I'd like us to make a pair of kitchen scissors for home cooks who joint a chicken, snip herbs, open packets, and then reach for the same tool to crack a nut or free a stuck bottle cap. That means hazelnuts of about 15 mm up to caps of 40 mm. It's a mid-priced product, 200,000 a year. We stamp steel and mould plastics under our own roof. Our grinder only makes straight passes and can't plunge a shaped wheel.

Closed, they should lie in a shallow drawer tray: no more than 235 mm long, 95 mm wide and 16 mm thick, and no heavier than 120 g. I want at least 65 mm of cutting edge and at least 60 degrees of opening. At the tips people should get three quarters or more of their squeeze, and on a nut or cap at least one and a half times it. Wet chicken skin mustn't slide out of the cut. They should keep cutting right to the tip without anyone ever tightening anything.

Three fingers of a big hand have to fit, so at least 50 x 20 mm clear, and it shouldn't matter which way up you grab them. Hands will be wet and greasy. A strong hand squeezes with about 150 N, sometimes wrapped round the outside of the handles, and nothing may bend for good or crack. They mustn't pinch the palm when they snap shut. They'll go through the dishwasher every day.

# The design

**What the squeeze does to the tool**

The 150 N squeeze sets the load cases. I put the middle of the finger pads 82 mm behind the pivot, which gives 12.3 N m. Any cut bends the shanks alike, and one at the tip bends the blades most. Cutting bone at the heel, about 12 mm from the pivot, loads the pivot most: 150 × 82 / 12 = 1,025 N at the edge, so 1,175 N on the pin. Nuts and caps load the shanks between pivot and handles.

**Where the pivot and the gripper go**

The tip is 89 mm ahead of the pivot, which returns 82 / 89 = 0.92 of the squeeze. Using up the allowed 235 mm with a 114 mm blade would return only 0.72, below the three quarters asked. The scissors therefore stay at 210 mm.

The gripper is a toothed oval formed by the two shanks, centred about 42 mm behind the pivot. It multiplies the squeeze by 82 / 42.5 = 1.9, and by 1.6 at its rearmost tooth. Teeth between the handles, at 70 mm, would give 1.2. Teeth at 25 mm would give 3.3, but at 60 degrees, about as far as one hand spreads the loops, they would part by only about 33 mm, too little for a 40 mm cap. At 42 mm the middle teeth part by 2 × 42.5 × sin 36° = 50 mm. Closed, they stand 9 mm apart, so a 15 mm hazelnut is squeezed by 6 mm. Stalk notches ahead of the oval would bring the steel there to within about 1 mm or less when closed, enough to pinch, so the shanks have none and stay 4 mm apart.

**Flat blades from one blank**

Both blades are type 420 stainless, hardened to about 52 HRC. Type 304 resists the dishwasher better but can't be hardened to hold an edge. One blade is the other turned over about its long axis, so a single progressive die serves both.

The steel is 2 mm thick. Each blank has about 21 cm² of area, so the pair weighs some 65 g. At 3 mm the pair would gain 32 g and take the scissors past 120 g. At 1.5 mm a blade would have 42% of the sideways stiffness that keeps the edges together.

The shank is narrowest 21 mm behind the pivot, at 10.2 mm. Bending there is 150 × 60.9 / (2 × 10.2² / 6) = 263 MPa, or about 340 MPa with the concentration of the 4 mm fillet beside it. The tang's root, 5.4 mm wide, sees about 360 MPa if the steel carries everything. The hardened steel yields near 1,300 MPa.

I could crank the shanks to bring the handles level. Instead I leave the steel flat and centre each handle on the plane between the blades, with unequal plastic on the tang's two faces. A flat blade lies on the magnetic chuck for grinding and needs no forming station for a crank.

**Keeping food in and edges together**

The bevel is 57 degrees and 1.3 mm wide. It follows a curved edge, which straight passes can't grind, so the edge must be redrawn in straight runs. One blade has 25 flutes ground across it at 2.5 mm pitch, each biting 0.3 mm into the edge. They hold skin that would slide toward the tip. With no shaped wheel to plunge, each flute is ground in straight passes, floor first and then flanks. Fluting both blades would double the slowest operation.

Flat blades would touch poorly toward the tip. Three coined creases of 0.3 degrees, 25, 50 and 75 mm from the pivot, bow each free blade toward its partner by rather more than half a millimetre. I estimate 5 to 8 N where the edges cross.

**A pivot nobody tightens**

A screw and nut can be adjusted, but they can also work loose, and the brief rules out tightening. A plain rivet loses its squeeze after a few hundredths of wear. I use a shoulder rivet with a disc spring under its head and a nylon washer behind.

The bought disc, 14 x 7.2 x 0.35 mm, sits in a 0.55 mm gap and presses with about 100 N. With the shank and the nylon each held within 0.05 mm and each blade within 0.02 mm, the gap stays between 0.41 and 0.69 mm, and the force between about 118 and 61 N. After another 0.2 mm the disc is flat and stops the blades parting. Drag is about 2 faces × 100 N × 0.2 × 6 mm = 0.24 N m, or 3 N at the loops: easy to open, yet the scissors stay where they are left.

The 6.9 mm shank carries 1,175 N at 31 MPa in shear. It is type 304, cold headed in three blows and annealed, so that its hollow tail can be rolled over a stamped rivet washer. That washer rests on a shoulder, so the shank's length sets the spring gap and the rolling force doesn't. Snap-on polypropylene caps hide both ends.

**Handles for greasy hands**

Steel loops cut with the blades would put a 2 mm edge against the fingers: 150 N over 50 mm is 1.5 MPa. Separate plastic handles, screwed or glued on, leave a wider gap for water. I mould a frame of polypropylene with 30% glass round each tang, keyed through two 3.5 mm holes, and then a thermoplastic elastomer grip round the frame. The frame carries load where the loop has no steel, and the grip gives hold and cushioning.

The tang runs 100 mm back from the pivot, behind nearly the whole finger pad. It also keeps the plastic along it from shrinking; elsewhere the cavities must allow for shrinkage. Both handles come from the same pair of moulds, and their loops are mirror images, so either takes the thumb. The loops are 60 x 22.5 mm at their narrowest.

Bumps on the frames meet on the centre line and hold the finger bars 4 mm apart. Their flat contact is about 17 mm², so a full squeeze puts 9 MPa on them. At the other end of travel each handle's horn meets the back of the other blade, at 108 degrees.

**Assembly**

The blades are stamped, creased, hardened and ground, and one is fluted. Each goes through the frame mould and then, still hot, the grip mould. The halves are laid face to face. The disc and then the rivet go in from the front, followed by the nylon washer and the rivet washer from behind. The washer is held on the shoulder while the tail is rolled. After a check of the cut, the caps snap on.

**Check against the brief**

- Size: met, at 210 x 86 mm and 13.6 mm over the caps, within 235 x 95 x 16.
- Mass: met, about 108 g of 120.
- Edge and opening: met, about 75 mm and 108 degrees, for 65 and 60.
- Leverage: met, 0.92 at the tips and at least 1.6 in the gripper, for 0.75 and 1.5.
- Nuts and caps of 15 to 40 mm: met on size, with 9 to 50 mm between the teeth; bite on smooth caps, and cracking nuts with 290 N, to be tested.
- Finger room and either way up: met, with two like loops of 60 x 22.5 mm for 50 x 20.
- Slippery food and greasy hands: to be tested.
- 150 N on the finger pads: met in steel (360 of 1,300 MPa), pivot (31 of about 120) and stops (9 of 80); I estimate 5 MPa in the frame.
- 150 N round the outside: not shown yet, at an estimated 27 MPa for a whole hand and 32 to 38 MPa if it all bears on 20 mm of the rim. Plain polypropylene, good for 30, would fail the second, and a thicker core would leave sink marks at the loop's end. With 30% glass the frame is good for about 80 MPa, 80 / 38 = 2.1 times the worst, but for half that or less where melt streams meet. I therefore gate it on the middle of the rim, under the grip. The two ways round the loop are then about equal, 81 and 85 mm, and the streams meet in the finger bar, beside the steel. The first mouldings have to show the line there. The 80 MPa is cold and for one squeeze: heat and fatigue have still to be worked out, and the rim widened if it falls short.
- Pinching: the bars stay 4 mm apart, and so does the steel from the gripper's front end to 21 mm behind the pivot. The stop bumps do close, though. That nip and the one left beside the pivot are to be tested with hands, and the bumps shielded if they catch skin.
- No tightening: to be tested for wear. It depends on shank and washer tolerances about half those of ordinary heading and moulding, so both parts are ordered to within 0.05 mm and gauged.
- Dishwasher: to be tested. The caps don't seal. Water can stay in the 0.2 mm gap, and the pivot can't be opened for cleaning, so unless a wash is shown to clear raw chicken juice, the caps need drain slots.
- Mid price: not costed. The flutes are the worry. A costing is due before release.
- Straight grinding passes: missed by the bevels, until their curved edge is redrawn in straight runs.
- 200,000 a year: missed with one grinder. At an estimated 2.3 minutes a blade the flutes take about 7,700 grinder hours a year. One grinder has 8,760, day and night, and bevels to grind as well, so it can't make 200,000. The buyer has still to choose between two more grinders and fewer flutes, and a trial has to show how few still hold wet skin; the model has all 25. Three grinders on two shifts, about 4,000 hours each, would leave 4,300 hours for 400,000 bevels, or 39 seconds apiece, which is still to be timed. The hardened pivot holes need a bore grinder too.

design.py (build123d, millimetres) builds the pieces and their assembly, and ends with product, the parts list, where each made piece names the folder of its shop programs. Its other words: bodies: what moves as one, the first standing still; joins: how the copies of a body hold; joints: a tree, each at 0 in the pose drawn; holds_by: the pair that keeps a setting, or hand, or load; flexible: thin and springy; stops: copies that meet at the end of a range; order: each copy with the way it comes from, and how far; show: about six seconds of the product at work; stands: false if it is held, hung or bolted down; set: formed after fitting; yearly: how many are made in a year; spec: the ratings, loads, sizes and flows of such a product.

FILE: design.py
"""Kitchen scissors: two stamped blades with overmoulded handles, on a capped rivet.

Each half is drawn with the pivot at the origin, the tip toward +y and the blade's inner face on z = 0.
"""
from functools import cache
from itertools import accumulate
from math import cos, radians, sin, tan

from build123d import *


TIP_Y, END_Y = 88.8, -121.2
OPENING = 108  # degrees, until each handle's horn meets the back of the other blade
# The loops are 82 from the pivot: a squeeze gives 0.92 of itself at the tips and 1.9 in the gripper.

# Blades
BLADE_T = 2
BOW, BOW_AT = 0.3, (25, 50, 75)  # degrees, coined at each of these y; the blades are drawn flat, as they sit
PIVOT_D = 7  # ground after hardening
BACK = [(-0.9, 88.2), (-3.2, 80), (-5.1, 72), (-6.6, 64), (-8.2, 52), (-9.5, 40), (-11.1, 20), (-12.1, -3)]
EDGE = [(4, 12.3), (3.2, 15.5), (3.7, 20), (4.5, 27), (4.5, 38), (4.5, 50), (3.9, 64), (2.6, 76), (0.8, 88)]
HEEL = [(9.8, 6.6), (6.3, 9.2)]
BEVEL_LINE = [(10.5, 7.8), (6.6, 9.6), *EDGE, (0.3, 91)]  # the bevel fades out along the heel
BEVEL_ANGLE, EDGE_STOCK = 57, 0.2  # the blank is that much wider than the ground edge
FLUTES, FLUTE_Y, FLUTE_PITCH = 25, 18.2, 2.5  # serrations
FLUTE_W, FLUTE_DEPTH = 1.8, 0.7
FLUTE_BITE, FLUTE_ANGLE = 0.3, 45  # depth in the edge, and slope from the inner face
JAW_CENTRE, JAW_R, TOOTH_H = (-12.5, -42.3), 17, 1.4  # nut and cap gripper
TEETH, TOOTH_STEP, TOOTH_R = 7, 10, 0.6
# Corners of the shank as (x, y, radius)
THROAT = [(-12.3, -10.2, 11), (2, -19, 4)]  # from here to the gripper the closed shanks stay 4 apart, like the bars
TANG_Y = -100
TANG = [(3.5, -56.5, 5), (3.7, TANG_Y, 1.6), (7.3, TANG_Y, 1.6), (9, -56, 8), (20, -42, 6), (12.3, -23, 10)]
SHOULDER = [(11.9, 2.8, 12)]
ANCHORS, ANCHOR_D = [(11, -33), (13, -41.5)], 3.5  # holes that key the frame to the tang

# Handles: outlines as (x, y, width of the rounded edge), with the plastic on their left
HORN_Y, BAR_X, PAD_W = -16.2, 2, 7
HANDLE_T = (10, 12)  # at the horn and at the end
OUTLINE = [
    (BAR_X, -66, 2.8), (BAR_X, -73, 2.8), (BAR_X, -90, 2.8), (BAR_X, -99, 2.8), (BAR_X, -108, 2.8), (3.6, -112.5, 2.8), (10.7, -118, 2.8),
    (22.5, END_Y, 2.8), (30.8, -118, 2.6), (35.9, -110, 2.6), (40.5, -98, 2.6), (42.9, -82, 2.6), (40.5, -66, 2.6), (35, -54, 2.6),
    (27.8, -44, 2.8), (20.9, -34, 2.8), (16.6, -26, 2.4), (15, -21, 1.5), (14.1, -17.2, 0.7), (13, HORN_Y, 0.6), (11.7, -17, 0.8),
    (8.2, -21.5, 1.3), (4.9, -27, 1.4), (3.9, -29.6, 1.8), (4.8, -32, 2.2), (6.8, -36, 2.7), (7.8, -42, 2.8), (6.8, -48, 2.8),
    (4.2, -53, 2.8), (2.4, -55.5, 2.6), (BAR_X, -59, 2.8)]
LOOP = [
    (35.7, -72, 2.6), (36.8, -82, 2.6), (35.2, -94, 2.6), (31.8, -104, 2.6), (28, -110, 2.8), (22, -112.3, 3), (15.8, -110, 3.2),
    (12.2, -103.5, 4), (13.2, -95, 5.5), (14.3, -82, PAD_W), (13.5, -69, 6), (12.6, -61, 4.5), (15.3, -54.5, 3.4), (21.5, -51.7, 3),
    (27, -54, 2.8), (32.4, -62, 2.6)]
ROUNDING = [(0, 0), (0.03, 0.27), (0.12, 0.52), (0.28, 0.73), (0.48, 0.87), (0.73, 0.96), (1, 1)]  # shares of the edge's width and of the half thickness
STOP_Y, STOP_L, STOP_T = -81.4, 10.2, 7  # at its root
STOP_X, STOP_R, STOP_TAPER = 3, 1, 25
# Where the soft grip meets the frame: up the bar and the neck, clear of the shoulder, round the rim's end and round the loop
SEAM_X = 6.6
SEAM = [
    (SEAM_X, -99), (SEAM_X, -88), (SEAM_X, -77), (SEAM_X, -66), (SEAM_X, -60), (7, -57.6), (8.1, -56), (11.1, -50), (12.6, -41), (11.9, -32),
    (13.4, -26), (16, -23.2), (21, -23), (35, -41), (35, -48), (32.5, -49.7), (31.1, -50.9), (31.7, -53), (34.7, -58), (38.3, -66),
    (40.5, -81), (39.1, -94), (35.1, -106), (30, -113.8), (22, -117), (15, -115.8), (8.9, -112), (6.9, -109.6), (SEAM_X, -106)]
SEAM_DRAFT = 0.5
LOOP_OVERRUN, SEAM_OVERRUN = 0.1, 2  # past the handle's faces
CORE_T, CORE_INSET = (7, 4.8), (0.55, 0.75)  # the frame under the grip
CORE_FLARE = 0.05  # it is this much thicker for each mm out from the bar, as the loop's outer side has no steel in it
# Under the grip the core sweeps out into the end of the rim, so that the root of the loop has no notch
BLEND = [(33.2, -51.6), (32.4, -50.4), (31.5, -50), (30.6, -49.3), (29.4, -48), (27.5, -45.9), (25.4, -44.4), (24.2, -45.6), (27.5, -49.3), (31.3, -52.8)]
BLEND_T, BLEND_W = 7.2, 0.7  # its thickness and the width of its rounded edge
KEY_AT, KEY_D = (22, -46), 3  # a hole that cores out the frame's neck and keys the grip
PIN_AT, PIN_D = (7.8, -87), 2  # where two pins of the mould hold the tang against the melt; the grip fills their holes
GROOVES, GROOVE_PITCH, GROOVE_X = 3, 10.2, (7.2, 17)
GROOVE_W, GROOVE_DEPTH, GROOVE_R = 3.5, 0.4, 1.2

# Pivot: head, disc spring, both blades, nylon washer and rivet washer, on a shoulder rivet with a hollow tail
DISC_D, DISC_BORE, DISC_T, DISC_FREE = 14, 7.2, 0.35, 0.8  # disc spring DIN 2093 C 14, drawn unloaded
DISC_GAP = 0.55  # the disc presses with 100 N here; 0.2 further it lies flat and is a stop
# The shank comes from one die (+-0.05), the nylon is +-0.05 and each blade +-0.02: at worst the gap is 0.41 to 0.69, for 118 to 61 N.
THRUST_D, THRUST_BORE, THRUST_T = 14, 7.4, 1  # nylon washer M7
RIM_D, RIM_T, RIM_Z = 16, 1.5, BLADE_T + THRUST_T  # the rivet's head and the rivet washer have the same rim, for the caps
SHANK_D, SEAT_D, BREAK = PIVOT_D - 0.1, 10, 0.15  # the disc bears on the seat under the head; BREAK: lead-ins and corners
TAIL_D, TAIL_BORE, RIVET_WASHER_BORE = 4.5, 3.2, 4.6  # the shoulder bears the washer on 17 mm2
SET_D, SET_H, SET_R = 6.8, 0.65, 0.5  # the tail as rolled over; the rivet is annealed after heading, or it would split

# Caps; the one behind is like the one in front
CAP_D, CAP_R = 18, 1.2
DISH_D, DISH_FLOOR_D, DISH_DEPTH = 14.6, 13, 0.25
CAP_H, CAP_WALL, CAP_GAP, CAP_DRAFT = 4.6, 1, 0.2, 1  # water drains through the gap to the blade
CAP_BORE = RIM_D - 0.08  # tight on the rim
RING_D, RING_WALL, ROOT_R = 10, 0.7, 0.3  # a ring under the roof seats the cap on the rim
BARBS, BARB_ARC = 3, 25  # inside the skirt, which is free to spread as it leaves the core and as it passes the rim
BARB, BARB_RAMP, BARB_LAND = 0.3, 0.2, 0.1


def between(pair, share):
    return pair[0] + (pair[1] - pair[0]) * share


def jaw():
    """Roots and tips of the gripper's teeth, evenly spaced on an arc."""
    corners = []
    for i in range(2 * TEETH):
        r, a = JAW_R + TOOTH_H * (i % 2 == 0), radians((TEETH - i) * TOOTH_STEP / 2)
        corners.append((JAW_CENTRE[0] + r * cos(a), JAW_CENTRE[1] + r * sin(a), TOOTH_R))
    return corners


@cache
def blank():
    """The stamped shape of both blades."""
    corners = THROAT + jaw() + TANG + SHOULDER
    edge = HEEL + [(x + EDGE_STOCK, y) for x, y in EDGE]
    with BuildSketch() as shape:
        with BuildLine():
            Spline(BACK)
            FilletPolyline(BACK[-1], *[c[:2] for c in corners], edge[0], radius=[c[2] for c in corners])
            Spline(edge)
            ThreePointArc(edge[-1], (0, TIP_Y), BACK[0])
        make_face()
        Circle(PIVOT_D / 2, mode=Mode.SUBTRACT)
        with Locations(ANCHORS):
            Circle(ANCHOR_D / 2, mode=Mode.SUBTRACT)
    return shape.sketch


@cache
def make_plain_blade():
    # On the rear blade the bevel faces away
    with BuildPart() as blade:
        extrude(blank(), BLADE_T, dir=(0, 0, 1))
        with BuildLine():
            line = Spline(BEVEL_LINE)
        with BuildSketch(Plane(line @ 0, x_dir=Vector(0, 0, 1).cross(line % 0), z_dir=line % 0)):
            run = 1 / tan(radians(BEVEL_ANGLE))
            Polygon((-run, -1), (run * (BLADE_T + 1), BLADE_T + 1), (-run, BLADE_T + 1), align=None)
        sweep(path=line, mode=Mode.SUBTRACT)
    return blade.part


def flute_centres():
    """Where the axis of each serration crosses the inner face."""
    edge = Edge.make_spline(BEVEL_LINE)
    out = FLUTE_DEPTH / sin(radians(FLUTE_ANGLE)) - FLUTE_BITE
    ys = [FLUTE_Y + i * FLUTE_PITCH for i in range(FLUTES)]
    return [edge.find_intersection_points(Axis((0, y, 0), (1, 0, 0)))[0] + Vector(out, 0) for y in ys]


def make_serrated_blade():
    slope = radians(FLUTE_ANGLE)
    planes = [Plane(centre, x_dir=(0, 1, 0), z_dir=(-cos(slope), 0, sin(slope))) for centre in flute_centres()]
    with BuildPart() as blade:
        add(make_plain_blade())
        with BuildSketch(*planes):
            Ellipse(FLUTE_W / 2, FLUTE_DEPTH)
        extrude(amount=2.5 * BLADE_T, both=True, mode=Mode.SUBTRACT)
    return blade.part


def rounded(rows, thickness, inset=(0, 1), flare=0):
    """Sections of a tapering slab with rounded edges. inset: where the rounding starts and ends, as shares of each row's width; flare: its taper along x."""
    points = [Vector(x, y) for x, y, _ in rows]
    chords = [b - a for a, b in zip(points, points[1:] + points[:1])]
    inward = [Vector(0, 0, 1).cross(chords[i - 1].normalized() + chords[i].normalized()).normalized() * row[2] for i, row in enumerate(rows)]
    spacing = [0, *accumulate(chord.length for chord in chords)]
    sections = []
    for across, up in [(a, -u) for a, u in ROUNDING[:0:-1]] + ROUNDING:
        plan = [p + n * between(inset, across) for p, n in zip(points, inward)]
        ring = [(p.X, p.Y, up * (between(thickness, (p.Y - HORN_Y) / (END_Y - HORN_Y)) + flare * (p.X - SEAM_X)) / 2) for p in plan]
        sections.append(Face(Wire(Edge.make_spline(ring, periodic=True, parameters=spacing))))
    return sections


@cache
def handle(thickness=HANDLE_T, inset=(0, 1), flare=0):
    """The form of the whole handle, or of a layer inside it."""
    with BuildPart() as form:
        loft(rounded(OUTLINE, thickness, inset, flare))
        loft(rounded(LOOP, [t + LOOP_OVERRUN for t in thickness], inset, flare), mode=Mode.SUBTRACT)
    return form.part


@cache
def soft_zone():
    """All that lies inside the seam and outside the frame's core."""
    with BuildPart() as zone:
        loft(rounded([(x, y, SEAM_DRAFT) for x, y in SEAM], [t + SEAM_OVERRUN for t in HANDLE_T]))
        add(handle(CORE_T, CORE_INSET, CORE_FLARE), mode=Mode.SUBTRACT)
        loft(rounded([(x, y, BLEND_W) for x, y in BLEND], (BLEND_T, BLEND_T)), mode=Mode.SUBTRACT)
        with Locations(KEY_AT):
            Cylinder(KEY_D / 2, min(HANDLE_T))
        with Locations(PIN_AT):
            Cylinder(PIN_D / 2, min(HANDLE_T))
    return zone.part


@cache
def stop():
    """The bump that meets its twin on the centre line."""
    with BuildPart() as bump:
        with BuildSketch(Plane.YZ.offset(STOP_X)):
            with Locations((STOP_Y, 0)):
                RectangleRounded(STOP_L, STOP_T, 3 * STOP_R)
        extrude(amount=-STOP_X, taper=STOP_TAPER)
        fillet(bump.faces().sort_by(Axis.X)[0].edges(), STOP_R)
    return bump.part


@cache
def solid_frame():
    """The frame with the tang's room filled."""
    with BuildPart() as frame:
        add(handle())
        add(soft_zone(), mode=Mode.SUBTRACT)
        add(stop())
    return frame.part


def make_frame():
    with BuildPart() as frame:
        add(solid_frame())
        extrude(blank(), BLADE_T, dir=(0, 0, 1), mode=Mode.SUBTRACT)
    return frame.part


@cache
def grooves():
    """What the cross grooves take out of the finger pad."""
    floor = handle(tuple(t - 2 * GROOVE_DEPTH for t in HANDLE_T), (GROOVE_DEPTH / PAD_W, 1))
    with BuildPart() as cutter:
        with BuildSketch():
            with Locations((sum(GROOVE_X) / 2, STOP_Y)), GridLocations(0, GROOVE_PITCH, 1, GROOVES):
                RectangleRounded(GROOVE_X[1] - GROOVE_X[0], GROOVE_W, GROOVE_R)
        extrude(amount=max(HANDLE_T), both=True)
        add(floor, mode=Mode.SUBTRACT)
    return cutter.part


def make_grip():
    with BuildPart() as grip:
        add(handle())
        add(soft_zone(), mode=Mode.INTERSECT)
        add(grooves(), mode=Mode.SUBTRACT)
        extrude(blank(), BLADE_T, dir=(0, 0, 1), mode=Mode.SUBTRACT)
    return grip.part


def rivet_profile():
    """From the middle of the head down to the root of the tail, as (r, z)."""
    seat, top, shank = BLADE_T + DISC_GAP, RIM_Z + RIM_T, SHANK_D / 2
    return [(0, top), (RIM_D / 2 - 2 * BREAK, top), (RIM_D / 2, top - 2 * BREAK), (RIM_D / 2, RIM_Z), (SEAT_D / 2 + RIM_Z - seat, RIM_Z),
            (SEAT_D / 2, seat), (shank + BREAK, seat), (shank, seat - BREAK), (shank, 3 * BREAK - RIM_Z), (shank - BREAK, -RIM_Z), (TAIL_D / 2, -RIM_Z)]


def tail_floor():
    """The end of the tail's bore, in the middle of the rivet washer."""
    return [(TAIL_BORE / 2, -RIM_Z - RIM_T / 2), (0, -RIM_Z)]


def make_rivet():
    back = -RIM_Z - RIM_T
    with BuildPart() as rivet:
        with BuildSketch(Plane.XZ) as section:
            Polygon(*rivet_profile(), (TAIL_D / 2, back), (SET_D / 2, back), (SET_D / 2, back - SET_H), (TAIL_BORE / 2, back - SET_H), *tail_floor(), align=None)
            fillet(section.vertices().group_by(Axis.Y)[0], SET_R)
        revolve(axis=Axis.Z)
    return rivet.part


def make_washer(d, bore, t):
    with BuildPart() as washer:
        Cylinder(d / 2, t, align=(Align.CENTER, Align.CENTER, Align.MIN))
        Hole(bore / 2)
    return washer.part


def make_rivet_washer():
    return make_washer(RIM_D, RIVET_WASHER_BORE, RIM_T)


def make_disc_spring():
    with BuildPart() as disc:
        with BuildSketch(Plane.XZ):
            Polygon((DISC_D / 2, 0), (DISC_D / 2, DISC_T), (DISC_BORE / 2, DISC_FREE), (DISC_BORE / 2, DISC_FREE - DISC_T), align=None)
        revolve(axis=Axis.Z)
    return disc.part


def make_cap():
    """Its mouth is z = 0. The rim of the rivet's head, or the rivet washer, lies between the barbs and the ring."""
    r, bore, roof = CAP_D / 2, CAP_BORE / 2, CAP_H - DISH_DEPTH - CAP_WALL
    catch, slope = RIM_Z - BLADE_T - CAP_GAP, tan(radians(CAP_DRAFT))
    seat = catch + RIM_T
    with BuildPart() as cap:
        with BuildSketch(Plane.XZ) as section:
            Polygon((0, roof), (RING_D / 2, roof), (RING_D / 2, seat), (RING_D / 2 + RING_WALL, seat), (RING_D / 2 + RING_WALL, roof),
                    (bore - (roof - seat) * slope, roof), (bore, seat), (bore, 0), (r, 0), (r - CAP_H * slope, CAP_H), (DISH_D / 2, CAP_H),
                    (DISH_FLOOR_D / 2, CAP_H - DISH_DEPTH), (0, CAP_H - DISH_DEPTH), align=None)
            fillet(section.vertices().group_by(Axis.Y)[-1].sort_by(Axis.X)[-1], CAP_R)
            fillet([v for v in section.vertices() if abs(v.Y - roof) < 1e-6 and v.X > 0], ROOT_R)
        revolve(axis=Axis.Z)
        with BuildSketch(*[Plane.XZ.rotated((0, 0, i * 360 / BARBS)) for i in range(BARBS)]):
            Polygon((bore, 0), (bore, catch), (bore - BARB, catch - BARB_RAMP), (bore - BARB, catch - BARB_RAMP - BARB_LAND), align=None)
        revolve(axis=Axis.Z, revolution_arc=BARB_ARC)
    return cap.part


PIVOT = (0, 0, -END_Y)

if __name__ == "__main__":
    front = Location(PIVOT, (90, 0, 0))
    rear = front * Rot(0, 180, 0)
    frame, grip, cap = make_frame(), make_grip(), make_cap()
    assembly = Compound(children=[
        rear * make_plain_blade(),  # Plain blade-1
        rear * frame,  # Handle frame-1
        rear * grip,  # Grip-1
        front * make_serrated_blade(),  # Serrated blade-1
        front * frame,  # Handle frame-2
        front * grip,  # Grip-2
        front * make_rivet(),  # Rivet-1
        front * Pos(0, 0, BLADE_T) * make_disc_spring(),  # Disc spring-1
        rear * Pos(0, 0, BLADE_T) * make_washer(THRUST_D, THRUST_BORE, THRUST_T),  # Thrust washer-1
        rear * Pos(0, 0, RIM_Z) * make_rivet_washer(),  # Rivet washer-1
        front * Pos(0, 0, BLADE_T + CAP_GAP) * cap,  # Pivot cap-1
        rear * Pos(0, 0, BLADE_T + CAP_GAP) * cap,  # Pivot cap-2
    ])

GREEN, FRONT, BEHIND = "#b4d234 plastic", [0, -1, 0], [0, 1, 0]
MOULDED = {"from": [0, 0, -1], "travel": 110}  # frames and grips are not slid on, but injection moulded in place
product = {
    "name": "Kitchen scissors",
    "yearly": 200000,
    "pieces": {
        "Serrated blade": {"folder": "serrated_blade", "material": "stainless steel 420", "finish": "stainless steel"},
        "Plain blade": {"folder": "plain_blade", "material": "stainless steel 420", "finish": "stainless steel"},
        "Handle frame": {"folder": "handle_frame", "material": "PP GF30", "finish": GREEN},
        "Grip": {"folder": "grip", "material": "TPE", "finish": "#232329 plastic"},
        "Rivet": {"folder": "rivet", "material": "stainless steel 304", "finish": "stainless steel", "set": True},
        "Pivot cap": {"folder": "pivot_cap", "material": "PP", "finish": GREEN},
        "Rivet washer": {"folder": "rivet_washer", "material": "stainless steel 304", "finish": "stainless steel"},
        "Thrust washer": {"bought": "plastic washer M7, 7.4 x 14 x 1, nylon, thickness within 0.05", "material": "pa66", "finish": "white nylon", "grams": 0.13},
        "Disc spring": {"bought": "disc spring DIN 2093 C, 14 x 7.2 x 0.35, stainless, 113 N",
                        "material": "stainless spring steel 301", "finish": "stainless steel", "grams": 0.3, "flexible": True},
    },
    # The disc spring's friction keeps the rivet with the serrated blade, and the plain one turns on the nylon
    "bodies": {"rear half": ["Plain blade-1", "Handle frame-1", "Grip-1"],
               "front half": ["Serrated blade-1", "Handle frame-2", "Grip-2", "Rivet-1", "Disc spring-1", "Thrust washer-1", "Rivet washer-1",
                              "Pivot cap-1", "Pivot cap-2"]},
    "joins": [
        ["Handle frame-1", "Plain blade-1", "overmould"], ["Grip-1", "Handle frame-1", "overmould"],
        ["Handle frame-2", "Serrated blade-1", "overmould"], ["Grip-2", "Handle frame-2", "overmould"],
        ["Rivet-1", "Rivet washer-1", "stake"], ["Pivot cap-1", "Rivet-1", "snap"], ["Pivot cap-2", "Rivet washer-1", "snap"]],
    # The sprung rivet draws the plain blade onto the serrated one through the two washers: 0.25 Nm of drag, 3 N at the loops
    "joints": [{"name": "open", "type": "hinge", "on": "rear half", "moves": "front half", "at": PIVOT, "axis": FRONT,
                "range": [0, OPENING], "holds_by": ["Rivet-1", "Plain blade-1"]}],
    "stops": [{"joint": "open", "at": 0, "between": ["Handle frame-2", "Handle frame-1"]},
              {"joint": "open", "at": OPENING, "between": ["Serrated blade-1", "Handle frame-1"]},
              {"joint": "open", "at": OPENING, "between": ["Handle frame-2", "Plain blade-1"]}],
    "order": [
        {"put": ["Plain blade-1"]}, {"put": ["Handle frame-1"], **MOULDED}, {"put": ["Grip-1"], **MOULDED},
        {"group": "front half", "steps": [
            {"put": ["Serrated blade-1"]}, {"put": ["Handle frame-2"], **MOULDED}, {"put": ["Grip-2"], **MOULDED}]},
        {"put": ["@front half"], "from": FRONT, "travel": 20},
        {"put": ["Disc spring-1"], "from": FRONT, "travel": 10},
        {"put": ["Rivet-1"], "from": FRONT, "travel": 20},
        {"put": ["Thrust washer-1"], "from": BEHIND, "travel": 10},
        {"put": ["Rivet washer-1"], "from": BEHIND, "travel": 10},  # it is held down on the shoulder, and the rivet's tail is rolled over
        {"put": ["Pivot cap-1"], "from": FRONT, "travel": 10},
        {"put": ["Pivot cap-2"], "from": BEHIND, "travel": 10}],
    "show": [{"move": {"open": 60}, "seconds": 1.5}, {"move": {"open": 0}, "seconds": 1},
             {"move": {"open": 35}, "seconds": 1}, {"move": {"open": 0}, "seconds": 0.7},
             {"move": {"open": 35}, "seconds": 1}, {"move": {"open": 0}, "seconds": 0.8}],
    "stands": False,  # held in the hand
    # The 150 N is a squeeze only: one hand spreads the loops to about 60 degrees, short of the open stop
    "spec": {"size": [86, None, 210], "grams": 108, "loads": [{"joint": "open", "newtons": 150}]},
}
